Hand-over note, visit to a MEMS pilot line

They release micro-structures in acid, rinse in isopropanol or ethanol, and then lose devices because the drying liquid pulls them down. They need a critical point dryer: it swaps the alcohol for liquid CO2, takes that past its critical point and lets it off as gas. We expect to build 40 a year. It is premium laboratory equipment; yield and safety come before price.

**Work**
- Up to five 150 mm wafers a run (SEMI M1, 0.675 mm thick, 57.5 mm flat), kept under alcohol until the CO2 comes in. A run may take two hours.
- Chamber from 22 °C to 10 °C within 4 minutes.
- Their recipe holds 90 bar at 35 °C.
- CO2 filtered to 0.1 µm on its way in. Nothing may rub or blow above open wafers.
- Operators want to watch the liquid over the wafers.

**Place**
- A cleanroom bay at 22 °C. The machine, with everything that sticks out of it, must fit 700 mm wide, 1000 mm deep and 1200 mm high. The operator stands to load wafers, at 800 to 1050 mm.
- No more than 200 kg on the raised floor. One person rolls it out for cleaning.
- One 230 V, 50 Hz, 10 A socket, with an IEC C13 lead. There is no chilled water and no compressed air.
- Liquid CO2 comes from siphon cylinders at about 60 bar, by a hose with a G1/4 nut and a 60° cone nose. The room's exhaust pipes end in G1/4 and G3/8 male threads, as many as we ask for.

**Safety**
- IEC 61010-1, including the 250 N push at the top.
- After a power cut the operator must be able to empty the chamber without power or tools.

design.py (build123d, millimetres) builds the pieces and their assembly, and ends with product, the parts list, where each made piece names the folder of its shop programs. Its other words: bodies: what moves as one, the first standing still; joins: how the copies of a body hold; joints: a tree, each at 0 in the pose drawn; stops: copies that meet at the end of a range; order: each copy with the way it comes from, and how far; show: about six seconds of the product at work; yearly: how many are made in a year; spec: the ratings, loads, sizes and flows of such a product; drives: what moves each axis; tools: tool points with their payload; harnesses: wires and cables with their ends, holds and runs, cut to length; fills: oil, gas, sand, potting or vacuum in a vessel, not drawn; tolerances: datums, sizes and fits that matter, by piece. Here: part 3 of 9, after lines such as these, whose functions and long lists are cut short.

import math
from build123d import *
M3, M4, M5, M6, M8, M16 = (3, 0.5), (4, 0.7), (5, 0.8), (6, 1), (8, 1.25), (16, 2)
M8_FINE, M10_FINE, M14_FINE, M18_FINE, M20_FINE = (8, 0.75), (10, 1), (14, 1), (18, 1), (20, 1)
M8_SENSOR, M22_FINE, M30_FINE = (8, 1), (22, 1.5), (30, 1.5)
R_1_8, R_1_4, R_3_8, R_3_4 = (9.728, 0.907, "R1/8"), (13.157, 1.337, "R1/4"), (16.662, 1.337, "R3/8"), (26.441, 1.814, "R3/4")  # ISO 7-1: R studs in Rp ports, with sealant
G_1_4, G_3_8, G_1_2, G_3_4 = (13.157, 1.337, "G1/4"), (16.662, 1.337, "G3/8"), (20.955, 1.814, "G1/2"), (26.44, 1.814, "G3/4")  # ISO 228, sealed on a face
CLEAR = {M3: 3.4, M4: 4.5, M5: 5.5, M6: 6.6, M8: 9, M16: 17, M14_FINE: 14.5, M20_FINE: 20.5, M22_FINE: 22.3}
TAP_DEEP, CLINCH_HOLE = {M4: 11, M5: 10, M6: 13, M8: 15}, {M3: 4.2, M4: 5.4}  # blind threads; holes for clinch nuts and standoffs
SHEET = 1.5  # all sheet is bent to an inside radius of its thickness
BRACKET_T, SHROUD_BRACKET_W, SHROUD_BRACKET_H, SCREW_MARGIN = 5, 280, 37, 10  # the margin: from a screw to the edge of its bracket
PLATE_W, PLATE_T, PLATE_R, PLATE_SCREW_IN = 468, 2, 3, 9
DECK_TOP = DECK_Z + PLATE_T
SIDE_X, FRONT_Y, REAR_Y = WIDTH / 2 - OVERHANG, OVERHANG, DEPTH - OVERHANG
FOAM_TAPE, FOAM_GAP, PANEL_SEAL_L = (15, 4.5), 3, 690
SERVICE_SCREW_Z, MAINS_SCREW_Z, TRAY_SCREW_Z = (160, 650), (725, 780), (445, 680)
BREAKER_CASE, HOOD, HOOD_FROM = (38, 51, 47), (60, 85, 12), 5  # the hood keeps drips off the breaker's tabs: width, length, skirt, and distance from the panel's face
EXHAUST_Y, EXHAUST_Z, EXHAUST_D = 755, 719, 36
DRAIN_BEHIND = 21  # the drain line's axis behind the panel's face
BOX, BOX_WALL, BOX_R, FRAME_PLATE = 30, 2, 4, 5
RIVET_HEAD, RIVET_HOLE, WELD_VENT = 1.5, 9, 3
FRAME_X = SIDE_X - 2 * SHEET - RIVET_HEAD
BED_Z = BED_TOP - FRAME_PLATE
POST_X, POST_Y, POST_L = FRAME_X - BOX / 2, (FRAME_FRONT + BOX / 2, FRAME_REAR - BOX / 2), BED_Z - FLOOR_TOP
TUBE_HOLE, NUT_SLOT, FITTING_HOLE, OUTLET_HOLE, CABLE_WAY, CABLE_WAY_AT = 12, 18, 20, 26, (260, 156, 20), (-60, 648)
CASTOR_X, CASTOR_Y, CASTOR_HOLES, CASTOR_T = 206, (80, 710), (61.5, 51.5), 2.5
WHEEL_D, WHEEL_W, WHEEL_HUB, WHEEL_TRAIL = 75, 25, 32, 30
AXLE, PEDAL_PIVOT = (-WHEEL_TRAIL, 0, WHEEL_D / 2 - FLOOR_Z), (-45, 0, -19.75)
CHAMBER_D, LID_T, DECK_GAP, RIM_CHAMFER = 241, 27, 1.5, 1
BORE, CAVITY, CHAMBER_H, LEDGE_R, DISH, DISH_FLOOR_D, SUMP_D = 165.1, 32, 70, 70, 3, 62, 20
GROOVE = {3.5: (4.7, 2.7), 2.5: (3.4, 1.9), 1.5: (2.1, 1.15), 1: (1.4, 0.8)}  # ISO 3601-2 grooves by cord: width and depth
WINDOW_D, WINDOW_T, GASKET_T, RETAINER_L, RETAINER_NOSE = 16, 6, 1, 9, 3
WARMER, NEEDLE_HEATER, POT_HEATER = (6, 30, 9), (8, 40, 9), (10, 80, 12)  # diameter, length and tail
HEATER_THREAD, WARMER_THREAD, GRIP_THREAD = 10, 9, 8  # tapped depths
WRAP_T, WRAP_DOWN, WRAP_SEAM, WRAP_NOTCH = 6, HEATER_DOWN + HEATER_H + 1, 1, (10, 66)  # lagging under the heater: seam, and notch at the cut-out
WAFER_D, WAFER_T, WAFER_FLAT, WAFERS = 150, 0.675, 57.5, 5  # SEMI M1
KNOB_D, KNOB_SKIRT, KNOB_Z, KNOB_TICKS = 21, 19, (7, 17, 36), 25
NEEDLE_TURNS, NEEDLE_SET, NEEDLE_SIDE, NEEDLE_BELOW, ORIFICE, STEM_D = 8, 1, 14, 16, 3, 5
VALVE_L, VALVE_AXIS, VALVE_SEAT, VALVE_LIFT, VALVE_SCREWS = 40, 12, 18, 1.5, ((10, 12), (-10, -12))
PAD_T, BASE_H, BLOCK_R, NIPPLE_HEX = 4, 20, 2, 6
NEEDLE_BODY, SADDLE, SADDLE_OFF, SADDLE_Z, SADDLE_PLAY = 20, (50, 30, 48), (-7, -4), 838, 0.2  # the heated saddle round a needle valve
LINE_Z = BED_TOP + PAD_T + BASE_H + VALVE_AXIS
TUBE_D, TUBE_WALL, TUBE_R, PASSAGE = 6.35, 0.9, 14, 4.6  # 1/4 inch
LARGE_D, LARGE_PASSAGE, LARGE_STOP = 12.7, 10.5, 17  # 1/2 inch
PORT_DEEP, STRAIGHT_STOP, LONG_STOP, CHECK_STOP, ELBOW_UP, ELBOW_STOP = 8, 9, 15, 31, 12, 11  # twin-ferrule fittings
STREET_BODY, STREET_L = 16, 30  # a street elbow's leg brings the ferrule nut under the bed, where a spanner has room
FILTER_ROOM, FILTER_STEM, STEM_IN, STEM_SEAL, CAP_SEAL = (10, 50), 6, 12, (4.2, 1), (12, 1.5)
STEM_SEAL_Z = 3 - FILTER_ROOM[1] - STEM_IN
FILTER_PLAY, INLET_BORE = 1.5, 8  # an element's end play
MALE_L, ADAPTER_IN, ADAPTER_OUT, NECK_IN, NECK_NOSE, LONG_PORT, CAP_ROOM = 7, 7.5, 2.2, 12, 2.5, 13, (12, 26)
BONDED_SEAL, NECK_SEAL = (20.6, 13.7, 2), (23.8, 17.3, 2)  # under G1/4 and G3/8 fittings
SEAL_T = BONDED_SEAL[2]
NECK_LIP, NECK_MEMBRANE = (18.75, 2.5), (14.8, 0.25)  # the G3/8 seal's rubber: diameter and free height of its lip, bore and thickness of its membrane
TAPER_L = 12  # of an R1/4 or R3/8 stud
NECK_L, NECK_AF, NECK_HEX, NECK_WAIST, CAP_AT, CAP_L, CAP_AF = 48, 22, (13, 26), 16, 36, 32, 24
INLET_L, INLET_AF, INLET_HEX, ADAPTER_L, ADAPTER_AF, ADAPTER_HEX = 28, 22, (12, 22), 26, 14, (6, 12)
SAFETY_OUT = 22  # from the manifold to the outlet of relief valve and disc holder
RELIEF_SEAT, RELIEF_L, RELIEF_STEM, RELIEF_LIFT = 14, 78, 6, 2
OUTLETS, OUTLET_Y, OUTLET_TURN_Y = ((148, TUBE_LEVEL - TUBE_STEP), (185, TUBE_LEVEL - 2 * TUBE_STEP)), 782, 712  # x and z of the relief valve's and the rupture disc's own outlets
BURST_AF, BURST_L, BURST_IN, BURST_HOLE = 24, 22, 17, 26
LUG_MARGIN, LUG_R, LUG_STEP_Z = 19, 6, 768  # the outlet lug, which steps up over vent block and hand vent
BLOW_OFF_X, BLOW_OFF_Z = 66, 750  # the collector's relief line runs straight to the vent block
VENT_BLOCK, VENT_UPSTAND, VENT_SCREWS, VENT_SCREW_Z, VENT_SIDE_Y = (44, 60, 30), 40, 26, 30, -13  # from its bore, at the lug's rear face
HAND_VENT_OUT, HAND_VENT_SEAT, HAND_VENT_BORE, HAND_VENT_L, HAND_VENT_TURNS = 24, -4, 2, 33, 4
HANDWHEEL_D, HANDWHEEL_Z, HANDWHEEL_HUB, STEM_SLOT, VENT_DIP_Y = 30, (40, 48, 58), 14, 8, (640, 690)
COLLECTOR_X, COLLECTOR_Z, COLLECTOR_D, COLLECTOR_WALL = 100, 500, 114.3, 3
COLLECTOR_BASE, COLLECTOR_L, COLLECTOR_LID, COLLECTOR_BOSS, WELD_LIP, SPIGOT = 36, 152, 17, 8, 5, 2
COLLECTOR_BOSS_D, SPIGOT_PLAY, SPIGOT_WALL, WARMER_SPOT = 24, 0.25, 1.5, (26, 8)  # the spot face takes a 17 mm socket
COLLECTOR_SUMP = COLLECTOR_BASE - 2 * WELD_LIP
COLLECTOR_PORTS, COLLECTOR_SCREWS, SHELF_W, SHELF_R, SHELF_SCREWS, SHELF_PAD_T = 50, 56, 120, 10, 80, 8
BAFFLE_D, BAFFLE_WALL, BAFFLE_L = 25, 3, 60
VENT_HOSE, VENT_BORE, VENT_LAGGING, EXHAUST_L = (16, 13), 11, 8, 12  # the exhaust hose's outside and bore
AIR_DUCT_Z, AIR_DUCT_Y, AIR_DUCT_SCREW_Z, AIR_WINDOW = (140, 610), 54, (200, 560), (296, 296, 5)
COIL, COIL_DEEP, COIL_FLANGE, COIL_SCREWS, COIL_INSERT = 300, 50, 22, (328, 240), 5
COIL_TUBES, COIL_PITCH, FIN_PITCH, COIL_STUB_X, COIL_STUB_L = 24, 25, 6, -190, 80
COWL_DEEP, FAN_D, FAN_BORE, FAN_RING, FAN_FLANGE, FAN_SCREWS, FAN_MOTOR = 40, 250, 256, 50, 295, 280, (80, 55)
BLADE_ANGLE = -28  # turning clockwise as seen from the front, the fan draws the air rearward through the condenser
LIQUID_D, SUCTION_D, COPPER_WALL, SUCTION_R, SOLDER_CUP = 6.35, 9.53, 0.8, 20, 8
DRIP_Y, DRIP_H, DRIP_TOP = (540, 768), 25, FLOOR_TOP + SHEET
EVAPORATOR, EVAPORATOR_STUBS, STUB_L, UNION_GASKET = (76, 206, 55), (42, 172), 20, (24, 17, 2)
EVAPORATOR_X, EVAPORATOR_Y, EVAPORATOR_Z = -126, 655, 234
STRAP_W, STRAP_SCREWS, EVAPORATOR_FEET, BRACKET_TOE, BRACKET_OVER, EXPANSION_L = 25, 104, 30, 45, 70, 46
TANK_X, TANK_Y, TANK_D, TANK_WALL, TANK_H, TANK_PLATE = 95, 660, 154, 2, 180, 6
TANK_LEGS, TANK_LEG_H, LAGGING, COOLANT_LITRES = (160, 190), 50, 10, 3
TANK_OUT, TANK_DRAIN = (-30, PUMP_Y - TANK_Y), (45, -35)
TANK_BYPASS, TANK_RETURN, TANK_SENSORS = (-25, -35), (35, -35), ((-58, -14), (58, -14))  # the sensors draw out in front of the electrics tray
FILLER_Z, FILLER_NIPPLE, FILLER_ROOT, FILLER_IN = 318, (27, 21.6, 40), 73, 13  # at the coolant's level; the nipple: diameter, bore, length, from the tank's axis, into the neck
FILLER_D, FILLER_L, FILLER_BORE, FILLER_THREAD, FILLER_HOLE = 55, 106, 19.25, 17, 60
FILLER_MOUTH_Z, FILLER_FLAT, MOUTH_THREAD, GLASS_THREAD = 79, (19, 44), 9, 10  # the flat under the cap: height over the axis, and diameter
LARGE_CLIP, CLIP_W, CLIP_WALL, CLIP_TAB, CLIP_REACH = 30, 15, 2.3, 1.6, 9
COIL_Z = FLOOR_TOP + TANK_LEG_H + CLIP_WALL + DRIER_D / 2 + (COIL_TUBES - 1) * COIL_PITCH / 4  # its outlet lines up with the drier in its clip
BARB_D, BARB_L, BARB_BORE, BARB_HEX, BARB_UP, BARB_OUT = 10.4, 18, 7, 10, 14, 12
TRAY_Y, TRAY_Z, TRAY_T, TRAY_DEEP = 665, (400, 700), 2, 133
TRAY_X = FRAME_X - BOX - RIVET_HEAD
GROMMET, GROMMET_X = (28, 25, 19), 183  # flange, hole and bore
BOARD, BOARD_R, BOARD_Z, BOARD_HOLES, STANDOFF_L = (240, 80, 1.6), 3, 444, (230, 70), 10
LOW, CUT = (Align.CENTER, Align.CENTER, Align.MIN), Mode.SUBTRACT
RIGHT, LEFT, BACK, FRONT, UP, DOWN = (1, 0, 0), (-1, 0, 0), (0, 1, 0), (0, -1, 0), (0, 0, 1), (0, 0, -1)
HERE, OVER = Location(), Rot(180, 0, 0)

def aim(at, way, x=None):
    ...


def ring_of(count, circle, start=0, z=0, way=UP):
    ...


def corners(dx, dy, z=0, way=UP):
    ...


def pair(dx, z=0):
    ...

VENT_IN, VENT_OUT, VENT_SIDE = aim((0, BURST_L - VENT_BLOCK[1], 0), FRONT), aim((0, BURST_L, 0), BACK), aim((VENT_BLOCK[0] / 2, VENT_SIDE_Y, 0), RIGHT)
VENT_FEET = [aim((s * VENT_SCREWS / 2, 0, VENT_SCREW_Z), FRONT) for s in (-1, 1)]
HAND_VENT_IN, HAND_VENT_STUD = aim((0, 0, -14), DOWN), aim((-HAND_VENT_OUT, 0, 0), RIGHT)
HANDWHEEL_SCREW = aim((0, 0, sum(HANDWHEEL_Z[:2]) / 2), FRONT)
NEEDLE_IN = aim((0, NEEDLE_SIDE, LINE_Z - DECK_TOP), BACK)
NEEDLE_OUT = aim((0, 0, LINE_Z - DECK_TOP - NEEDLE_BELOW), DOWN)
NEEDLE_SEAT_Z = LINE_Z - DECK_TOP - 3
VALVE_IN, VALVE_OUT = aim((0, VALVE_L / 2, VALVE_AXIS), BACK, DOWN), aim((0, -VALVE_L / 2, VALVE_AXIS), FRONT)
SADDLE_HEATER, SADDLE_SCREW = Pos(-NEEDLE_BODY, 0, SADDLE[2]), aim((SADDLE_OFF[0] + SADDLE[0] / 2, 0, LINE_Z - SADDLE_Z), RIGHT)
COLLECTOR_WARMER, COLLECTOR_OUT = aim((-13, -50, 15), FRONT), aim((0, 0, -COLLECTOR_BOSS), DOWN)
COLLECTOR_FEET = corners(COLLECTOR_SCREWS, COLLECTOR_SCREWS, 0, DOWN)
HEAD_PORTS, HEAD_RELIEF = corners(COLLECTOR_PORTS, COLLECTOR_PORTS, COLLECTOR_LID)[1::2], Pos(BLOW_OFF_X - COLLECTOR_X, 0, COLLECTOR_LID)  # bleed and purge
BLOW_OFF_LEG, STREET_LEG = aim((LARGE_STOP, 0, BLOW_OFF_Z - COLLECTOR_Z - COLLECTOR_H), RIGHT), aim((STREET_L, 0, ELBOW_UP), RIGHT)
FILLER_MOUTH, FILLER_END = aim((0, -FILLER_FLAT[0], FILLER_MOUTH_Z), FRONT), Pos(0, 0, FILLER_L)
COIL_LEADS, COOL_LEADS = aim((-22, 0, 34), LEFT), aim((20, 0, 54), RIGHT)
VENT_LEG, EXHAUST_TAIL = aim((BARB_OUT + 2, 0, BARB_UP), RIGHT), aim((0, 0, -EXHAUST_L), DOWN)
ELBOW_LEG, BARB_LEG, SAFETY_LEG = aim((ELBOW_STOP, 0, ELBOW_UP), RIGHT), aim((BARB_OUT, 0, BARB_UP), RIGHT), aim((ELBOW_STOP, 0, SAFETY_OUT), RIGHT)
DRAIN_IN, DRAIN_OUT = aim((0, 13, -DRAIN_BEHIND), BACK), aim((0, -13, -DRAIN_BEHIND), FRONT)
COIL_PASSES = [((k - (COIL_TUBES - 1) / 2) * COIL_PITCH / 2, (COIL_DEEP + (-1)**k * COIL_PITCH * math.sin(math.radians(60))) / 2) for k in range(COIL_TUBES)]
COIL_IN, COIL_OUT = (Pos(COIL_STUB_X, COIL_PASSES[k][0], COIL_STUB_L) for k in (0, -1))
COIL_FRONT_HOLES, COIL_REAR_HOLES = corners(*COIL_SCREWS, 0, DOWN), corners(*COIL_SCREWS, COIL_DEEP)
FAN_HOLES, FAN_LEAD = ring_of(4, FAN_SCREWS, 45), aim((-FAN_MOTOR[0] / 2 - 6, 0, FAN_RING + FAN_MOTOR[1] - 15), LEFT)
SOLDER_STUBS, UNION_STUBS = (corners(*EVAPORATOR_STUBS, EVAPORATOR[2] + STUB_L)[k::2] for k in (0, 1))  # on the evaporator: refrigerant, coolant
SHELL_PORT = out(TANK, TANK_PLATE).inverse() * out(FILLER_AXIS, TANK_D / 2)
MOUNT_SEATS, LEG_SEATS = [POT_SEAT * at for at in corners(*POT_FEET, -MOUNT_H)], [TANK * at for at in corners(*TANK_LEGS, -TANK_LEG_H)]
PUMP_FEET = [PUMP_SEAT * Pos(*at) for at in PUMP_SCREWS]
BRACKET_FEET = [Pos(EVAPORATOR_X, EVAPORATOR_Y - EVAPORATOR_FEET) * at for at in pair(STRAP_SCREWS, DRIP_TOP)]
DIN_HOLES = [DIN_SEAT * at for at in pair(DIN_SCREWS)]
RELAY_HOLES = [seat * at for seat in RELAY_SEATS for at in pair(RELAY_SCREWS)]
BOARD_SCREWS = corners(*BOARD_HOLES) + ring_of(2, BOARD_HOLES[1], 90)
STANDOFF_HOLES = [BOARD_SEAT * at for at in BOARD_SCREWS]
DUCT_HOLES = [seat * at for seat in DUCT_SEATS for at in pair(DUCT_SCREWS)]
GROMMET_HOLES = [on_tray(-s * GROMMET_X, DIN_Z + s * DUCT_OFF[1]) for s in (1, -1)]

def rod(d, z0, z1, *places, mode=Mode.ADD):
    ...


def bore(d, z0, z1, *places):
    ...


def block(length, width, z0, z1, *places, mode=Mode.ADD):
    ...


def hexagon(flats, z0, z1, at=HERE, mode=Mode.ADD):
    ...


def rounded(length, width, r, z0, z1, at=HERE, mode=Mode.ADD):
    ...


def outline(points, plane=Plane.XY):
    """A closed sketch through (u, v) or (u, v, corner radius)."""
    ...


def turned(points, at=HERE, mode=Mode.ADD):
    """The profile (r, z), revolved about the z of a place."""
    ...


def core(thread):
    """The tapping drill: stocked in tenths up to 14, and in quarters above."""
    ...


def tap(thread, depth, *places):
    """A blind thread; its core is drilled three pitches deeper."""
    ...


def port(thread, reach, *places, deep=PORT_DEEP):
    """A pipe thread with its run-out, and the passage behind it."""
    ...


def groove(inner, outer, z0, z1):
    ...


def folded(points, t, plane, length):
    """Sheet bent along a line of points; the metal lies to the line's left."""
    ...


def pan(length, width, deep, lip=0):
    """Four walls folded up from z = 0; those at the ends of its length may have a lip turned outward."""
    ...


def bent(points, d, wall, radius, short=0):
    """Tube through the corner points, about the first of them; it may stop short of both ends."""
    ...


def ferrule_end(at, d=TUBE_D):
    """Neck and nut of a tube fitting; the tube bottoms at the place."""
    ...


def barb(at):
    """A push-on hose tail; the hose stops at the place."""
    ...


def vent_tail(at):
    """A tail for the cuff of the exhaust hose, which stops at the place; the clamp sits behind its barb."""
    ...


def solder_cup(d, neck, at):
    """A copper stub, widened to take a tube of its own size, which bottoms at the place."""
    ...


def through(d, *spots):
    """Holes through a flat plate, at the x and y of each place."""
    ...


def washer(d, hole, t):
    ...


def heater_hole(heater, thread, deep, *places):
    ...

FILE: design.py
def make_outlet_lug():
    """Drawn in the cabinet's x and z; it hangs from the upper rear rail."""
    (relief_x, _), (burst_x, burst_z), top = *OUTLETS, BED_Z - BOX
    left, step, right, low = BLOW_OFF_X - VENT_BLOCK[0] / 2, relief_x - LUG_MARGIN, burst_x + LUG_MARGIN, burst_z - LUG_MARGIN
    with BuildPart() as plate:
        extrude(outline([(right, top), (left, top), (left, LUG_STEP_Z, LUG_R), (step, LUG_STEP_Z, LUG_R), (step, low, LUG_R), (right, low, LUG_R)]), FRAME_PLATE, dir=UP)
        through(CLEAR[M20_FINE], *[Pos(*at) for at in OUTLETS])
        through(CLEAR[M5], *[Pos(BLOW_OFF_X, BLOW_OFF_Z + VENT_SCREW_Z) * at for at in pair(VENT_SCREWS)])
    return plate.part


def make_vent_block():
    """The third rear outlet, for the collector's relief and the hand vent. It reaches forward under the lug."""
    wide, long, high = VENT_BLOCK
    with BuildPart() as body:
        rounded(wide, long, BLOCK_R, -high / 2, VENT_UPSTAND, Pos(0, BURST_L - long / 2))
        block(wide, long, high / 2, VENT_UPSTAND, Pos(0, -long / 2), mode=CUT)
        tap(R_3_8, LONG_PORT, VENT_IN)
        tap(G_3_8, LONG_PORT, VENT_OUT)  # ISO 228 G3/8
        bore(VENT_BORE, -long, 0, VENT_OUT)
        port(R_1_4, wide / 2, VENT_SIDE, deep=LONG_PORT)
        tap(M5, TAP_DEEP[M5], *VENT_FEET)
    return body.part


def make_valve_base():
    with BuildPart() as base:
        rounded(VALVE_L, VALVE_L, BLOCK_R, 0, BASE_H)
        through(CLEAR[M4], *[Pos(*at) for at in VALVE_SCREWS])
    return base.part


def make_valve_pad():
    with BuildPart() as pad:
        rounded(VALVE_L, VALVE_L, BLOCK_R, 0, PAD_T)
        through(CLEAR[M4], *[Pos(*at) for at in VALVE_SCREWS])
    return pad.part


def make_needle_saddle():
    """About the needle's axis. Its set screw draws the heated cheek onto the valve, where the CO2 expands."""
    with BuildPart() as saddle:
        rounded(*SADDLE[:2], BLOCK_R, 0, SADDLE[2], Pos(*SADDLE_OFF))
        block(NEEDLE_BODY + SADDLE_PLAY, 2 * NEEDLE_BODY, 0, SADDLE[2], Pos(SADDLE_PLAY / 2, NEEDLE_BODY / 2), mode=CUT)
        heater_hole(NEEDLE_HEATER, M10_FINE, WARMER_THREAD, SADDLE_HEATER)
        bore(M5[0], -NEEDLE_BODY, 0, SADDLE_SCREW)
    return saddle.part


def weld_lip(z, way):
    """Profile of a collector's end at the seam: a lip rather thicker than the shell, and the spigot that centres it."""
    r, spigot = COLLECTOR_D / 2, COLLECTOR_D / 2 - COLLECTOR_WALL - SPIGOT_PLAY
    return [(r, z), (spigot, z), (spigot, z + way * SPIGOT), (spigot - SPIGOT_WALL, z + way * SPIGOT), (spigot - SPIGOT_WALL, z - way * WELD_LIP, 1)]


def make_collector_base():
    with BuildPart() as base:
        turned([(0, -COLLECTOR_BOSS), (COLLECTOR_BOSS_D / 2, -COLLECTOR_BOSS), (COLLECTOR_BOSS_D / 2, 0), (COLLECTOR_D / 2 - RIM_CHAMFER, 0), (COLLECTOR_D / 2, RIM_CHAMFER),
                *weld_lip(COLLECTOR_BASE, 1), (SUMP_D / 2, COLLECTOR_SUMP), (0, COLLECTOR_SUMP)])
        port(R_1_8, COLLECTOR_BASE, COLLECTOR_OUT)
        bore(WARMER_SPOT[0], 0, WARMER_SPOT[1], COLLECTOR_WARMER)
        heater_hole(POT_HEATER, M14_FINE, HEATER_THREAD, COLLECTOR_WARMER)
        tap(M6, TAP_DEEP[M6], *COLLECTOR_FEET)
    return base.part


def make_collector_shell():
    return washer(COLLECTOR_D, COLLECTOR_D - 2 * COLLECTOR_WALL, COLLECTOR_L)


def make_collector_head():
    with BuildPart() as head:
        turned([(0, COLLECTOR_LID), (COLLECTOR_D / 2 - RIM_CHAMFER, COLLECTOR_LID), (COLLECTOR_D / 2, COLLECTOR_LID - RIM_CHAMFER), *weld_lip(0, -1), (0, WELD_LIP)])
        through(R_1_8[0], *HEAD_PORTS)
        through(R_3_8[0], HERE, HEAD_RELIEF)
    return head.part


def make_collector_baffle():  # keeps the spray from the outlet
    return washer(BAFFLE_D, BAFFLE_D - 2 * BAFFLE_WALL, BAFFLE_L)


def make_collector_shelf():
    reach = FRAME_X - COLLECTOR_X
    with BuildPart() as shelf:
        rounded(reach + SHELF_W / 2, SHELF_W, SHELF_R, -FRAME_PLATE, 0, Pos((reach - SHELF_W / 2) / 2, 0))
        through(OUTLET_HOLE, HERE)
        through(CLEAR[M6], *corners(COLLECTOR_SCREWS, COLLECTOR_SCREWS), *[Pos(POST_X - COLLECTOR_X, s * SHELF_SCREWS / 2) for s in (-1, 1)])
    return shelf.part


def make_shelf_pad():
    """Welded to the rail: one under it for the shelf, which bears on its whole width, and one beside it for the preheater."""
    with BuildPart() as pad:
        rounded(BOX, SHELF_W, BOX_R, 0, SHELF_PAD_T)
        through(M6[0], *ring_of(2, SHELF_SCREWS, 90))
    return pad.part


# Chiller

def make_air_duct():
    """About the middle of its back. It shuts the louvres off from the cabinet, so that warm air can't return to the condenser."""
    middle = sum(AIR_DUCT_Z) / 2
    coil = Pos(0, COIL_Z - middle)
    with BuildPart() as duct:
        pan(2 * TRAY_X, AIR_DUCT_Z[1] - AIR_DUCT_Z[0], AIR_DUCT_Y - FRONT_Y - SHEET - FOAM_GAP)
        rounded(*AIR_WINDOW, 0, SHEET, coil, CUT)
        through(CLEAR[M5], *[coil * at for at in COIL_FRONT_HOLES])
        bore(CLEAR[M6], -TRAY_X, TRAY_X, *[aim((0, z - middle, AIR_DUCT_Y - POST_Y[0]), RIGHT) for z in AIR_DUCT_SCREW_Z])
    return duct.part


def make_duct_seal():
    (wide, thick), rim = FOAM_TAPE, (2 * TRAY_X - SHEET, AIR_DUCT_Z[1] - AIR_DUCT_Z[0] - SHEET)
    with BuildPart() as tape:
        block(rim[0] + wide, rim[1] + wide, 0, thick)
        block(rim[0] - wide, rim[1] - wide, 0, thick, mode=CUT)
    return tape.part


def make_condenser_cowl():
    side = COIL + 2 * SHEET
    with BuildPart() as cowl:
        pan(side, side, COWL_DEEP, COIL_FLANGE)
        through(FAN_BORE, HERE)
        through(CLINCH_HOLE[M4], *FAN_HOLES)
        bore(CLEAR[M5], -SHEET, 0, *corners(*COIL_SCREWS, COWL_DEEP))
    return cowl.part


DRIP_LINE = [(DRIP_Y[0], DRIP_H), (DRIP_Y[0], 0), (DRIP_Y[1], 0), (DRIP_Y[1], DRIP_H)]


def make_drip_tray():
    """Under tank, pump and evaporator; what is screwed through it is bedded in sealant."""
    half = TRAY_X - SHEET
    with BuildPart() as tray:
        folded(DRIP_LINE, SHEET, Plane.YZ.offset(-half), 2 * half)
        through(CLEAR[M8], *LEG_SEATS)
        through(CLEAR[M5], *PUMP_FEET, *BRACKET_FEET)
    return tray.part


def make_drip_tray_end():
    with BuildPart() as end:
        extrude(outline([p if p[1] else (*p, 2 * SHEET) for p in DRIP_LINE]), SHEET, dir=UP)
    return end.part


def make_evaporator_bracket():
    """About the foot of the face on which the evaporator lies."""
    half, rise = STRAP_SCREWS / 2 + SCREW_MARGIN, EVAPORATOR_Z - DRIP_TOP
    with BuildPart() as bracket:
        folded([(-BRACKET_TOE, 0), (BRACKET_T, 0), (BRACKET_T, rise + BRACKET_OVER)], BRACKET_T, Plane.YZ.offset(-half), 2 * half)
        through(CLEAR[M5], *[Pos(0, -EVAPORATOR_FEET) * at for at in pair(STRAP_SCREWS)])
        bore(M5[0], -BRACKET_T, 0, *[aim((0, 0, rise), FRONT) * at for at in pair(STRAP_SCREWS)])
    return bracket.part


def make_evaporator_strap():
    end, side, top = STRAP_SCREWS / 2 + SCREW_MARGIN, EVAPORATOR[0] / 2 + SHEET, EVAPORATOR[2]
    with BuildPart() as strap:
        folded([(-end, 0), (-side, 0), (-side, top), (side, top), (side, 0), (end, 0)], SHEET, Plane.XZ.offset(-STRAP_W / 2), STRAP_W)
        through(CLEAR[M5], *pair(STRAP_SCREWS))
    return strap.part


def make_tank_floor():
    with BuildPart() as floor:
        rounded(TANK_LEGS[0] + 2 * SCREW_MARGIN, TANK_LEGS[1] + 2 * SCREW_MARGIN, SCREW_MARGIN, 0, TANK_PLATE)
        through(CLEAR[M6], *corners(*TANK_LEGS))
        through(R_1_4[0], Pos(*TANK_OUT), Pos(*TANK_DRAIN))
    return floor.part


def make_tank_shell():
    with BuildPart() as shell:
        add(washer(TANK_D, TANK_D - 2 * TANK_WALL, TANK_H))
        bore(FILLER_NIPPLE[0], -TANK_D / 2, 0, SHELL_PORT)
    return shell.part


def make_tank_top():
    with BuildPart() as top:
        rod(TANK_D, 0, TANK_PLATE)
        through(R_1_4[0], Pos(*TANK_BYPASS))
        through(G_1_4[0], Pos(*TANK_RETURN))
        through(M10_FINE[0], *[Pos(*at) for at in TANK_SENSORS])
    return top.part

def make_coolant_filler():
    """From the tank's nipple out through the service panel. Its bore stands half full, so that the tank breathes through the cap."""
    r, (high, across) = FILLER_D / 2, FILLER_FLAT
    with BuildPart() as neck:
        turned([(0, 0), (r - RIM_CHAMFER, 0), (r, RIM_CHAMFER), (r, FILLER_L - RIM_CHAMFER), (r - RIM_CHAMFER, FILLER_L), (0, FILLER_L)])
        bore(FILLER_BORE, 0, FILLER_L)
        tap(R_3_4, FILLER_THREAD, OVER)
        bore(G_1_2[0], -GLASS_THREAD, 0, FILLER_END)
        bore(across, 0, r, FILLER_MOUTH)
        bore(core(M30_FINE), -high, 0, FILLER_MOUTH)
        bore(M30_FINE[0], -MOUTH_THREAD, 0, FILLER_MOUTH)
    return neck.part


# Electrics

def make_electrics_tray():
    """About the middle of its back's lower edge. The roof keeps drips off."""
    height, own = TRAY_Z[1] - TRAY_Z[0], Pos(0, -TRAY_Y, -TRAY_Z[0])
    wall, roof = height - 4 * TRAY_T, TRAY_X - 4 * TRAY_T
    with BuildPart() as tray:
        folded([(-TRAY_X, TRAY_DEEP), (-TRAY_X, 0), (TRAY_X, 0), (TRAY_X, TRAY_DEEP)], TRAY_T, Plane.XY, wall)
        folded([(TRAY_DEEP, height), (0, height), (0, wall)], TRAY_T, Plane.YZ.offset(-roof), 2 * roof)
        bore(CLEAR[M6], -TRAY_X, TRAY_X, *[own * aim((0, POST_Y[1], z), RIGHT) for z in TRAY_SCREW_Z])
        bore(CLINCH_HOLE[M4], -TRAY_T, 0, *[own * at for at in DIN_HOLES + RELAY_HOLES + DUCT_HOLES])
        bore(CLINCH_HOLE[M3], -TRAY_T, 0, *[own * at for at in STANDOFF_HOLES])
        bore(GROMMET[1], -TRAY_T, 0, *[own * at for at in GROMMET_HOLES])
    return tray.part


def make_breaker_hood():
    """About the middle of its underside's end at the panel."""
    half, (_, length, skirt) = HOOD[0] / 2, HOOD
    with BuildPart() as hood:
        folded([(-half, -skirt), (-half, 0), (half, 0), (half, -skirt)], SHEET, Plane.XY.offset(-length), length)
    return hood.part


def make_controller_board():
    with BuildPart() as board:
        rounded(*BOARD[:2], BOARD_R, 0, BOARD[2])
        through(3.2, *BOARD_SCREWS)
    return board.part


# Bought: fasteners and seals

def cap_screw(d, length):  # ISO 4762
    head, key = {4: (7, 3), 5: (8.5, 4), 8: (13, 6)}[d]
    with BuildPart() as screw:
        turned([(0, -length), (d / 2, -length), (d / 2, 0), (head / 2, 0), (head / 2, 0.9 * d), (head / 2 - 0.1 * d, d), (0, d)])
        hexagon(key, 0.45 * d, d, mode=CUT)
    return screw.part


def button_screw(d, length):  # ISO 7380
    head, high, key = {3: (5.7, 1.65, 2), 4: (7.6, 2.2, 2.5), 5: (9.5, 2.75, 3), 6: (10.5, 3.3, 4)}[d]
    with BuildPart() as screw:
        turned([(0, -length), (d / 2, -length), (d / 2, 0), (head / 2, 0), (head / 2, high, 0.8 * high), (0, high)])
        hexagon(key, 0.35 * high, high, mode=CUT)
    return screw.part


def make_low_head_screw():
    with BuildPart() as screw:
        turned([(0, -12), (3, -12), (3, 0), (5.5, 0), (5.5, 0.6), (4.8, 1.3), (0, 1.3)])
        hexagon(3, -1, 1.3, mode=CUT)
    return screw.part


def set_screw(d, length):  # ISO 4026
    with BuildPart() as screw:
        rod(d, -length, 0)
        hexagon(d / 2, -2, 0, mode=CUT)
    return screw.part


def hexagon_bolt(length):  # ISO 4017 M8
    with BuildPart() as bolt:
        hexagon(13, 0, 5.3)
        rod(M8[0], -length, 0)
    return bolt.part


def hexagon_nut(d, flats, high, collar=0):
    with BuildPart() as nut:
        hexagon(flats, 0, high)
        if collar:
            rod(flats - 1, high, high + collar)
        bore(d, 0, high + collar)
    return nut.part


def make_rivet_nut():
    with BuildPart() as nut:
        rod(13, 0, RIVET_HEAD)
        rod(RIVET_HOLE, -14, 0)  # as set, filling its hole
        bore(M6[0], -14, 0)
        bore(7.2, -7.5, RIVET_HEAD)
    return nut.part


def make_clinch_nut():
    with BuildPart() as nut:
        rod(7.9, 0, 2)
        rod(CLINCH_HOLE[M4], -0.9, 0)
        through(M4[0], HERE)
    return nut.part


def make_window():
    with BuildPart() as disc:
        rod(WINDOW_D, 0, WINDOW_T)
        chamfer(disc.edges().filter_by(GeomType.CIRCLE), 0.4)
    return disc.part


def spring_pin(d, length):  # ISO 8752
    r = d / 2
    with BuildPart() as roll:
        turned([(r - 0.8, 0), (r - 0.4, 0), (r, -0.75), (r, 0.75 - length), (r - 0.4, -length), (r - 0.8, -length)])
        block(0.48, 2 * r, -length, 0, Pos(0, -r), mode=CUT)
    return roll.part


def o_ring(hole, cord):
    with BuildPart() as ring:
        Torus((hole + cord) / 2, cord / 2)
    return ring.part


def make_neck_seal():
    return washer(NECK_SEAL[0], NECK_LIP[0], SEAL_T)


def make_neck_seal_lip():
    """Its membrane stretches over the thread and centres the seal in the relief, so that the lip lies on the block's face all round."""
    (d, high), (hole, thick), middle = NECK_LIP, NECK_MEMBRANE, SEAL_T / 2
    half = [(hole / 2, thick / 2), (NECK_SEAL[1] / 2, thick / 2), (NECK_SEAL[1] / 2, high / 2), (d / 2, middle)]
    with BuildPart() as lip:
        turned([(r, middle - z) for r, z in half] + [(r, middle + z) for r, z in half[::-1]])
    return lip.part


def make_wafer():
    with BuildPart() as wafer:
        rod(WAFER_D, 0, WAFER_T)
        flat = math.sqrt(WAFER_D**2 - WAFER_FLAT**2) / 2
        block(WAFER_D, 20, 0, WAFER_T, Pos(0, -flat - 10), mode=CUT)
    return wafer.part


# Bought: castors

def make_castor_plate():
    with BuildPart() as plate:
        rounded(77, 67, 6, -CASTOR_T, 0)
        through(8.2, *corners(*CASTOR_HOLES))
        turned([(0, -CASTOR_T), (18, -CASTOR_T), (23, -6.9), (5, -6.9), (5, -14.1), (7.4, -14.1), (4.8, -16.6), (0, -16.6)])  # race and king pin
    return plate.part


def make_castor_fork():
    crown, outer = -11.5, WHEEL_HUB / 2 + CASTOR_T
    with BuildPart() as fork:
        folded([(outer, -80), (outer, crown), (-outer, crown), (-outer, -80)], CASTOR_T, Plane.YZ.offset(-60), 90)
        extrude(outline([(25, crown), (25, -20), (-25, -73, 8), (-40, -73, 8), (-51, -15, 4), (-25, crown)], Plane.XZ), outer, both=True, mode=Mode.INTERSECT)
        block(40, WHEEL_HUB, crown - 8, crown, Pos(-45, 0), mode=CUT)  # open above the pedal
        turned([(0, crown), (25, crown), (23, -7), (0, -7)])
        through(10.2, HERE)
        rod(8, -outer, outer, aim(AXLE, BACK))
        for way in (FRONT, BACK):
            hexagon(13, outer, outer + 5, aim(AXLE, way))
        rod(5, -outer - 1, outer + 1, aim(PEDAL_PIVOT, BACK))
    return fork.part


def make_castor_wheel():
    r, w, hub = WHEEL_D / 2, WHEEL_W / 2, WHEEL_HUB / 2 - 0.2
    half = [(4.1, hub), (9, hub), (9, 5), (25, 5), (25, w), (r, w, 4)]
    with BuildPart() as wheel:
        turned(half + [(p[0], -p[1], *p[2:]) for p in half[::-1]], aim(AXLE, BACK))
    return wheel.part


def make_castor_pedal():
    with BuildPart() as pedal:
        extrude(outline([(-45, -15.8), (-58.5, -20.5), (-91.5, -26), (-91.5, -28.5), (-58.5, -23), (-45, -23.7)], Plane.XZ), WHEEL_HUB / 2 - 0.4, both=True)
        rod(8, 0.4 - WHEEL_HUB / 2, WHEEL_HUB / 2 - 0.4, aim(PEDAL_PIVOT, BACK))
        bore(5.2, -WHEEL_HUB, WHEEL_HUB, aim(PEDAL_PIVOT, BACK))
    return pedal.part


# Bought: valves and fittings

def make_metering_valve():
    """Angle pattern, about its axis on the deck's top."""
    line = LINE_Z - DECK_TOP
    with BuildPart() as body:
        block(NEEDLE_BODY, NEEDLE_SIDE + NEEDLE_BODY / 2, line - NEEDLE_BELOW, line + 10, Pos(0, (NEEDLE_SIDE - NEEDLE_BODY / 2) / 2))
        hexagon(17, line + 10, line + 20)
        rod(16, line + 20, -8)
        hexagon(19, -8, -PLATE_T)
        rod(M14_FINE[0], -PLATE_T, 6)
        rod(13, 6, 24)
        for turn in range(1, NEEDLE_TURNS, 2):  # the barrel counts the turns
            block(4, 0.6, 6.1 + turn * M8_FINE[1], 6.4 + turn * M8_FINE[1], Pos(0, -6.4), mode=CUT)
        bore(M8_FINE[0], -2, 24)
        bore(STEM_D, line, 0)  # packing
        bore(8, NEEDLE_SEAT_Z, line + 6)
        bore(R_1_8[0], -PORT_DEEP, 0, NEEDLE_IN, NEEDLE_OUT)
        bore(ORIFICE, -NEEDLE_SIDE, 0, NEEDLE_IN, NEEDLE_OUT)
    return body.part


def make_metering_needle():
    seat, r, screw = NEEDLE_SEAT_Z + NEEDLE_SET * M8_FINE[1], STEM_D / 2 - 0.02, M8_FINE[0] / 2
    with BuildPart() as needle:
        turned([(0, seat - 4), (0.5, seat - 4), (ORIFICE / 2, seat), (r, seat + 2), (r, 2), (screw, 2), (screw, 18), (r, 18), (r, 26),
                (STEM_D / 2, 26), (STEM_D / 2, 33), (0, 33)])
    return needle.part


def make_metering_knob():
    low, step, top = KNOB_Z
    with BuildPart() as knob:
        turned([(6.7, low), (KNOB_SKIRT / 2, low), (KNOB_SKIRT / 2, step - 1), (KNOB_D / 2, step), (KNOB_D / 2, top - 1), (KNOB_D / 2 - 1, top),
                (0, top), (0, 33), (STEM_D / 2, 33), (STEM_D / 2, 26), (6.7, 26)])
        block(0.6, 0.4, low, low + 4, *ring_of(KNOB_TICKS, KNOB_SKIRT), mode=CUT)
        block(0.6, 0.8, step + 1, top - 2, *ring_of(30, KNOB_D), mode=CUT)  # knurl
        bore(M3[0], 0, KNOB_D, aim((0, 0, 30), BACK))
    return knob.part


def make_knob_collar():
    with BuildPart() as collar:
        rod(18, 0, 6)
        block(17, 20, 0, 6, mode=Mode.INTERSECT)
        through(M14_FINE[0], HERE)
    return collar.part


def make_solenoid_valve():
    with BuildPart() as valve:
        block(30, VALVE_L, 0, 2 * VALVE_AXIS)
        turned([(0, 24), (11, 24), (11, 26), (18, 26), (18, 62, 2), (0, 62)])  # coil
        hexagon(14, 62, 66)
        rod(8, -10, 0, COIL_LEADS)
        bore(14, VALVE_SEAT, VALVE_SEAT + 4)
        bore(10, VALVE_SEAT, VALVE_SEAT + 30 + VALVE_LIFT)
        bore(R_1_8[0], -PORT_DEEP, 0, VALVE_IN, VALVE_OUT)
        bore(ORIFICE, 4 - VALVE_L / 2, 0, VALVE_IN)
        bore(ORIFICE, -1 - VALVE_L / 2, 0, VALVE_OUT)
        bore(2.5, VALVE_AXIS, VALVE_SEAT, HERE, Pos(0, 5.5))
        bore(M4[0], 0, 8, *[Pos(*at) for at in VALVE_SCREWS])
    return valve.part


def make_solenoid_plunger():
    with BuildPart() as plunger:
        rod(6, VALVE_SEAT, VALVE_SEAT + 4)
        rod(9.9, VALVE_SEAT + 4, VALVE_SEAT + 30)
    return plunger.part


def straight_fitting(flats, stop):
    with BuildPart() as fitting:
        rod(R_1_8[0], -MALE_L, 0)
        hexagon(flats, 0, stop - 4)
        ferrule_end(Pos(0, 0, stop))
        bore(PASSAGE, -MALE_L, stop)
    return fitting.part


def make_tube_connector():
    return straight_fitting(13, STRAIGHT_STOP)


def make_long_connector():  # its hexagon stands clear of the bed or counterbore
    return straight_fitting(13, LONG_STOP)


def make_large_connector():
    with BuildPart() as fitting:
        rod(R_3_8[0], SEAL_T - TAPER_L, SEAL_T)
        hexagon(22, SEAL_T, LARGE_STOP - 5)
        ferrule_end(Pos(0, 0, LARGE_STOP), LARGE_D)
        bore(LARGE_PASSAGE, SEAL_T - TAPER_L, LARGE_STOP)
    return fitting.part


def make_collector_relief():
    """Angle pattern; shut between its inlet and its side outlet."""
    leg = BLOW_OFF_LEG.position.Z
    with BuildPart() as valve:
        rod(R_3_8[0], -PORT_DEEP, SEAL_T)
        hexagon(22, SEAL_T, leg - 12)
        block(24, 24, leg - 12, leg + 12)
        rod(20, leg + 12, leg + 26)  # spring cap
        ferrule_end(BLOW_OFF_LEG, LARGE_D)
        bore(LARGE_PASSAGE, -PORT_DEEP, leg - 12)
        bore(LARGE_PASSAGE, -LARGE_STOP - 5, 0, BLOW_OFF_LEG)
    return valve.part


def make_check_valve():  # its poppet is left out
    return straight_fitting(16, CHECK_STOP)


def make_tube_elbow():
    with BuildPart() as elbow:
        rod(R_1_8[0], -MALE_L, 0)
        block(13, 13, 0, ELBOW_UP + 6.5)
        ferrule_end(ELBOW_LEG)
        bore(PASSAGE + 0.2, -MALE_L, ELBOW_UP + 3)
        bore(PASSAGE, -ELBOW_STOP, 0, ELBOW_LEG)
    return elbow.part


def make_street_elbow():
    with BuildPart() as elbow:
        rod(R_1_8[0], -MALE_L, 0)
        rod(11, 0, ELBOW_UP)
        block(STREET_BODY, STREET_BODY, -STREET_L - STREET_BODY / 2, 0, STREET_LEG)
        bore(R_1_8[0], -PORT_DEEP, 0, STREET_LEG)
        bore(PASSAGE + 0.2, -MALE_L, ELBOW_UP + 3)
        bore(PASSAGE, -STREET_L, 0, STREET_LEG)
    return elbow.part


def make_hexagon_nipple():
    with BuildPart() as nipple:
        rod(R_1_8[0], -MALE_L, NIPPLE_HEX + MALE_L)
        hexagon(12, 0, NIPPLE_HEX)
        through(PASSAGE, HERE)
    return nipple.part


def make_port_plug():
    with BuildPart() as plug:
        rod(R_1_8[0], -MALE_L, 0)
        hexagon(12, 0, 10)
    return plug.part


def filter_element(d, z0, z1, tip):
    """A sintered cup on a stem that seals in the block's gallery; the flow presses it onto its collar, and a tab draws it out."""
    foot, (wide, deep) = -FILTER_ROOM[1] - STEM_IN, GROOVE[STEM_SEAL[1]]
    with BuildPart() as element:
        rod(FILTER_STEM - 0.1, foot, z0)
        groove(FILTER_STEM / 2 - deep, FILTER_STEM, STEM_SEAL_Z - wide / 2, STEM_SEAL_Z + wide / 2)
        rod(d, z0, z1)
        rod(FILTER_ROOM[0] - 1, -FILTER_ROOM[1] - 0.3, 1.2 - FILTER_ROOM[1])
        block(d - 0.5, 1.5, z1, tip)
        bore(ORIFICE, foot, z1 - 1.5)
        block(d + 1, 1.5, z0 + 1.5, z1 - 2, HERE, Rot(0, 0, 90), mode=CUT)
    return element.part


def make_purge_filter():
    return filter_element(9, SEAL_T + NECK_L + 1.5, SEAL_T + NECK_L + 11, SEAL_T + CAP_AT + CAP_ROOM[1] - FILTER_PLAY)


def make_inlet_filter():
    return filter_element(7.5, -44, -16, SEAL_T + INLET_L - ADAPTER_IN - ADAPTER_OUT - FILTER_PLAY)


def safety_body(top):
    """Shut between its inlet and its side outlet. The taper stud is turned on until the outlet points at its tube."""
    rod(R_1_4[0], SEAL_T - TAPER_L, SEAL_T)
    block(20, 20, SEAL_T, top)
    ferrule_end(SAFETY_LEG)
    bore(PASSAGE, SEAL_T - TAPER_L, RELIEF_SEAT)
    bore(PASSAGE, -ELBOW_STOP - 3, 0, SAFETY_LEG)


def make_relief_valve():
    with BuildPart() as valve:
        safety_body(32)
        hexagon(19, 32, 40)
        rod(18, 40, 58)
        hexagon(22, 58, RELIEF_L)  # spring cap
        bore(RELIEF_STEM + 4, RELIEF_SEAT, SAFETY_OUT + 4)
        bore(RELIEF_STEM + 0.06, RELIEF_SEAT, RELIEF_L)
    return valve.part


def make_relief_stem():
    """Its knob lifts it for the yearly test."""
    r, cap = RELIEF_STEM / 2, RELIEF_L + 1
    with BuildPart() as stem:
        turned([(0, RELIEF_SEAT), (r, RELIEF_SEAT), (r, cap), (6, cap), (6, cap + 12), (15, cap + 14), (15, cap + 20, 2), (0, cap + 20)])
    return stem.part


def make_rupture_disc_holder():
    with BuildPart() as holder:
        safety_body(30)
        hexagon(24, SEAL_T, 12)
    return holder.part


def make_hand_vent():
    """Angle pattern, about the crossing of stem and outlet."""
    with BuildPart() as body:
        block(NEEDLE_BODY, NEEDLE_BODY, -NEEDLE_BODY / 2, NEEDLE_BODY / 2)
        rod(14, NEEDLE_BODY / 2, HAND_VENT_L)
        hexagon(16, HAND_VENT_L - 8, HAND_VENT_L)  # gland nut
        rod(14, SEAL_T, HAND_VENT_OUT, HAND_VENT_STUD)
        rod(R_1_4[0], SEAL_T - TAPER_L, SEAL_T, HAND_VENT_STUD)
        ferrule_end(HAND_VENT_IN)
        bore(M8_FINE[0], 14, HAND_VENT_L)
        bore(STEM_D, 0, 14)  # packing
        bore(8, HAND_VENT_SEAT, -HAND_VENT_SEAT)
        bore(HAND_VENT_BORE, HAND_VENT_IN.position.Z, 0)
        bore(PASSAGE, SEAL_T - TAPER_L, HAND_VENT_OUT, HAND_VENT_STUD)
    return body.part


def make_hand_vent_needle():
    seat, r, screw, (hub, _, top) = HAND_VENT_SEAT, STEM_D / 2 - 0.02, M8_FINE[0] / 2, HANDWHEEL_Z
    with BuildPart() as needle:
        turned([(0, seat - 2), (0.3, seat - 2), (HAND_VENT_BORE / 2, seat), (r, seat + 3), (r, 16), (screw, 16), (screw, 28), (r, 28), (r, hub),
                (STEM_D / 2, hub), (STEM_D / 2, top - 5), (0, top - 5)])
    return needle.part


def make_handwheel():
    (hub, rim, top), r = HANDWHEEL_Z, HANDWHEEL_D / 2
    with BuildPart() as wheel:
        turned([(0, hub), (HANDWHEEL_HUB / 2, hub), (HANDWHEEL_HUB / 2, rim), (r, rim, 1.5), (r, top, 1.5), (0, top)])
        bore(8, rim, top, *ring_of(6, HANDWHEEL_D + 4))
        bore(STEM_D, hub, top - 5)
        bore(M3[0], 0, HANDWHEEL_HUB, HANDWHEEL_SCREW)
    return wheel.part


def make_drain_valve():
    with BuildPart() as valve:
        block(20, 20, -DRAIN_BEHIND - 10, -SHEET)
        rod(M14_FINE[0], -SHEET, 5)
        ferrule_end(DRAIN_IN)
        ferrule_end(DRAIN_OUT)
        bore(PASSAGE, -13, 0, DRAIN_IN, DRAIN_OUT)
        bore(12, -DRAIN_BEHIND - 6, -DRAIN_BEHIND + 6)
        bore(6.06, -DRAIN_BEHIND, 5)
    return valve.part


def make_drain_valve_plug():
    with BuildPart() as plug:
        rod(11.94, -DRAIN_BEHIND - 5.95, -DRAIN_BEHIND + 5.95)
        rod(6, -DRAIN_BEHIND, 14)
        bore(PASSAGE, -6, 6, aim((0, 0, -DRAIN_BEHIND), RIGHT))
    return plug.part


def make_drain_lever():
    with BuildPart() as lever:
        rod(17, 5.5, 14)
        extrude(outline([(-17, -5, 3), (0, -8, 20), (44, -4.5, 3), (44, 4.5, 3), (0, 8, 20), (-17, 5, 3)], Plane.XY.offset(12)), 8, dir=UP)
        fillet(lever.edges().group_by(Axis.Z)[-1], 2)
        bore(6, 5.5, 14)
        bore(M3[0], 0, 9, aim((0, 0, 9), FRONT))
    return lever.part


def make_drain_bulkhead():
    with BuildPart() as elbow:
        block(14, 18, -DRAIN_BEHIND - 7, -6)
        hexagon(19, -6, -SHEET)
        rod(M14_FINE[0], -SHEET, 13)
        ferrule_end(DRAIN_IN)
        bore(PASSAGE + 0.2, -DRAIN_BEHIND - 3, 13)
        bore(PASSAGE, -13, 0, DRAIN_IN)
    return elbow.part


def make_drain_spout():
    down = aim((0, 0, 30), FRONT)
    with BuildPart() as spout:
        hexagon(16, 7, 19)
        rod(11, 19, 25)
        rounded(12, 12, 2, 24, 36)
        turned([(0, 0), (5, 0), (5, 31), (3.4, 34), *[p for z in (40, 46, 52) for p in ((3.4, z), (4, z))], (3.2, 58), (0, 58)], down)
        hexagon(14, 12, 26, down)
        bore(M14_FINE[0], 7, 13)
        bore(PASSAGE + 0.2, 13, 33)
        bore(PASSAGE, 0, 58, down)
    return spout.part


BULKHEAD_TAIL = aim((0, 0, -10), DOWN)


def make_coolant_drain():
    """A coupling that stays shut until its mate is pushed on."""
    with BuildPart() as coupling:
        hexagon(16, 0, 4)
        turned([(0, 4), (6, 4), (6, 9), (5, 10), (5, 14), (4, 15), (0, 15)])
        rod(M14_FINE[0], -10, 0)
        barb(BULKHEAD_TAIL)
        bore(BARB_BORE, -10, BARB_L, BULKHEAD_TAIL)
        bore(5, 12, 15)
    return coupling.part


def make_exhaust_port():
    with BuildPart() as socket:
        turned([(0, 0), (EXHAUST_D / 2, 0), (EXHAUST_D / 2, 2.5, 2), (0, 2.5)])
        rod(M22_FINE[0], -EXHAUST_L, 0)
        vent_tail(EXHAUST_TAIL)
        bore(VENT_BORE, -EXHAUST_L, BARB_L, EXHAUST_TAIL)
        bore(G_3_8[0], -PORT_DEEP, 2.5)  # ISO 228 G3/8
    return socket.part


def make_vent_elbow():
    with BuildPart() as elbow:
        rod(R_3_8[0], -PORT_DEEP, SEAL_T)
        block(20, 20, SEAL_T, BARB_UP + 10)
        vent_tail(VENT_LEG)
        bore(VENT_BORE + 1, -PORT_DEEP, BARB_UP + 6.5)
        bore(VENT_BORE, -BARB_OUT - 2, BARB_L, VENT_LEG)
    return elbow.part


def make_hose_tail():
    with BuildPart() as tail:
        rod(G_1_4[0], -TANK_PLATE, SEAL_T)
        hexagon(19, SEAL_T, BARB_HEX - 2)
        barb(Pos(0, 0, BARB_HEX))
        bore(BARB_BORE, -TANK_PLATE, BARB_HEX + BARB_L)
    return tail.part


def elbow_tail(foot):
    block(17, 17, SEAL_T, BARB_UP + 8)
    barb(BARB_LEG)
    bore(BARB_BORE + 1, foot, BARB_UP + 4.5)
    bore(BARB_BORE, -BARB_OUT, BARB_L, BARB_LEG)


def make_hose_elbow():
    with BuildPart() as elbow:
        rod(R_1_4[0], -TANK_PLATE, SEAL_T)
        elbow_tail(-TANK_PLATE)
    return elbow.part


def hose_clamp(d):  # pinched shut over the tail
    with BuildPart() as band:
        rod(d + 1, 4, 11)
        block(4, 4.5, 4, 11, Pos(d / 2 + 1.5, 0))
        block(1.8, 3.3, 4, 11, Pos(d / 2 + 2, 0), mode=CUT)
        bore(d - 0.2, 4, 11)
    return band.part


def hose_clip(d):
    """A P-clip about its screw; band and lining are drawn as one"""
    reach, axis = d / 2 + CLIP_REACH, d / 2 + CLIP_WALL
    eye = aim((-reach, 0, axis), BACK)
    with BuildPart() as clip:
        rod(2 * axis, -CLIP_W / 2, CLIP_W / 2, eye)
        block(reach, CLIP_W, 0, CLIP_TAB, Pos(-reach / 2, 0))
        rod(CLIP_W, 0, CLIP_TAB)
        bore(d, -CLIP_W, CLIP_W, eye)
        bore(CLEAR[M6], 0, CLIP_TAB)
    return clip.part


# Bought: chiller

def make_evaporator_elbow():
    with BuildPart() as elbow:
        hexagon(30, -12, 4)  # union nut
        bore(G_3_4[0], -12, 0)
        elbow_tail(0)
    return elbow.part


def make_expansion_valve():
    with BuildPart() as valve:
        rod(SUCTION_D, -SOLDER_CUP, 14)
        block(20, 20, 14, 34)
        rod(10, 34, EXPANSION_L)
        turned([(0, 0), (7, 0), (7, 22), (18, 25), (18, 29), (7, 32), (7, 44), (0, 44)], aim((0, 0, 24), BACK))  # diaphragm and setting screw
        bore(LIQUID_D + 0.1, EXPANSION_L - SOLDER_CUP, EXPANSION_L)
        bore(2, -SOLDER_CUP, EXPANSION_L)
    return valve.part


def make_evaporator():
    across, along = EVAPORATOR_STUBS
    with BuildPart() as stack:
        rounded(*EVAPORATOR[:2], 16, 0, EVAPORATOR[2])
        rod(G_3_4[0], -STUB_L, 0, *UNION_STUBS)
        rod(G_3_4[0], -STUB_L, WRAP_T - STUB_L, *SOLDER_STUBS)
        rod(14, -STUB_L, 0, *SOLDER_STUBS)
        bore(19, 5, EVAPORATOR[2], *corners(across, along))
        bore(19, -STUB_L, 0, *UNION_STUBS)
        bore(SUCTION_D - 2 * COPPER_WALL, -STUB_L, 0, *SOLDER_STUBS)
        bore(SUCTION_D + 0.1, -SOLDER_CUP, 0, *SOLDER_STUBS)
        for z in range(8, 48, 10):  # each medium's channels lie on its own side
            block(26, along, z, z + 4, *pair(across), mode=CUT)
    return stack.part


def make_evaporator_lagging():
    """One of two caps, with the strap between them."""
    wide, long, deep = EVAPORATOR
    with BuildPart() as cap:
        rounded(wide + 2 * WRAP_T, long + 2 * WRAP_T, 16 + WRAP_T, 0, deep + WRAP_T)
        rounded(wide, long, 16, 0, deep, mode=CUT)
        bore(G_3_4[0] + 1, 0, WRAP_T, *corners(*EVAPORATOR_STUBS, deep))
        split(bisect_by=Plane.XZ.offset(STRAP_W / 2 + 1))
    return cap.part


def make_condenser():
    side = COIL + 2 * SHEET
    with BuildPart() as coil:
        block(side, side, 0, COIL_DEEP)
        block(side + 2 * COIL_FLANGE, side, 0, SHEET, HERE, Pos(0, 0, COIL_DEEP - SHEET))
        block(COIL, COIL, 0, COIL_DEEP, mode=CUT)
        rod(8, -COIL_INSERT, 0, *COIL_FRONT_HOLES, *COIL_REAR_HOLES)
        bore(M5[0], -COIL_INSERT, 0, *COIL_FRONT_HOLES, *COIL_REAR_HOLES)
        bore(LIQUID_D + 0.1, -side, side, *[aim((0, *at), RIGHT) for at in COIL_PASSES])
        with BuildSketch(Plane.XZ):
            with Locations(*[(x - COIL / 2, COIL_DEEP / 2) for x in range(FIN_PITCH, COIL, FIN_PITCH)]):
                Rectangle(0.5, COIL_DEEP - 6)
            with Locations(*[(0, row) for _, row in COIL_PASSES[:2]]):
                Rectangle(COIL, LIQUID_D + 0.1, mode=CUT)
        extrude(amount=COIL / 2, both=True)
    return coil.part


def make_condenser_pipes():
    """One tube winds down through two staggered rows."""
    turn, last = COIL / 2 + COIL_FLANGE - 2, COIL_TUBES - 1
    winding = [(COIL_STUB_X if k in (0, last) and s < 0 else s * turn, *at) for k, at in enumerate(COIL_PASSES) for s in (-(-1)**k, (-1)**k)]
    with BuildPart() as pipes:
        add(COIL_IN * bent([COIL_IN.position, *winding, COIL_OUT.position], LIQUID_D, COPPER_WALL, COIL_PITCH / 2 - 0.5))
        for at in (COIL_IN, COIL_OUT):
            solder_cup(LIQUID_D, 2, at)
    return pipes.part


def make_fan_motor():
    """With its wall ring and guard."""
    (d, length), ring = FAN_MOTOR, FAN_BORE + 2 * SHEET
    with BuildPart() as motor:
        rod(FAN_FLANGE, 0, SHEET)
        rod(ring, 0, FAN_RING)
        bore(FAN_BORE, 0, FAN_RING)
        through(CLEAR[M4], *FAN_HOLES)
        block(ring - 1, 10, FAN_RING, FAN_RING + 3, HERE, Rot(0, 0, 90))
        with Locations((0, 0, FAN_RING + 1.5)):
            for r in range(d // 2 + 7, FAN_BORE // 2, 9):
                Torus(r, 1)
        turned([(0, FAN_RING), (d / 2, FAN_RING), (d / 2, FAN_RING + length, 6), (0, FAN_RING + length)])
        rod(10, -10, 0, FAN_LEAD)
        rod(8, FAN_RING / 2 - 13, FAN_RING)
    return motor.part


def make_condenser_fan():
    with BuildPart() as fan:
        with PolarLocations(FAN_D / 4 + 8, 5):
            Box(FAN_D / 2 - 16, FAN_D / 4, 1.5, rotation=(BLADE_ANGLE, 0, 0))
        rod(FAN_D, -20, 20, mode=Mode.INTERSECT)
        rod(70, -16, 16)
        through(8.2, HERE)
    return fan.part
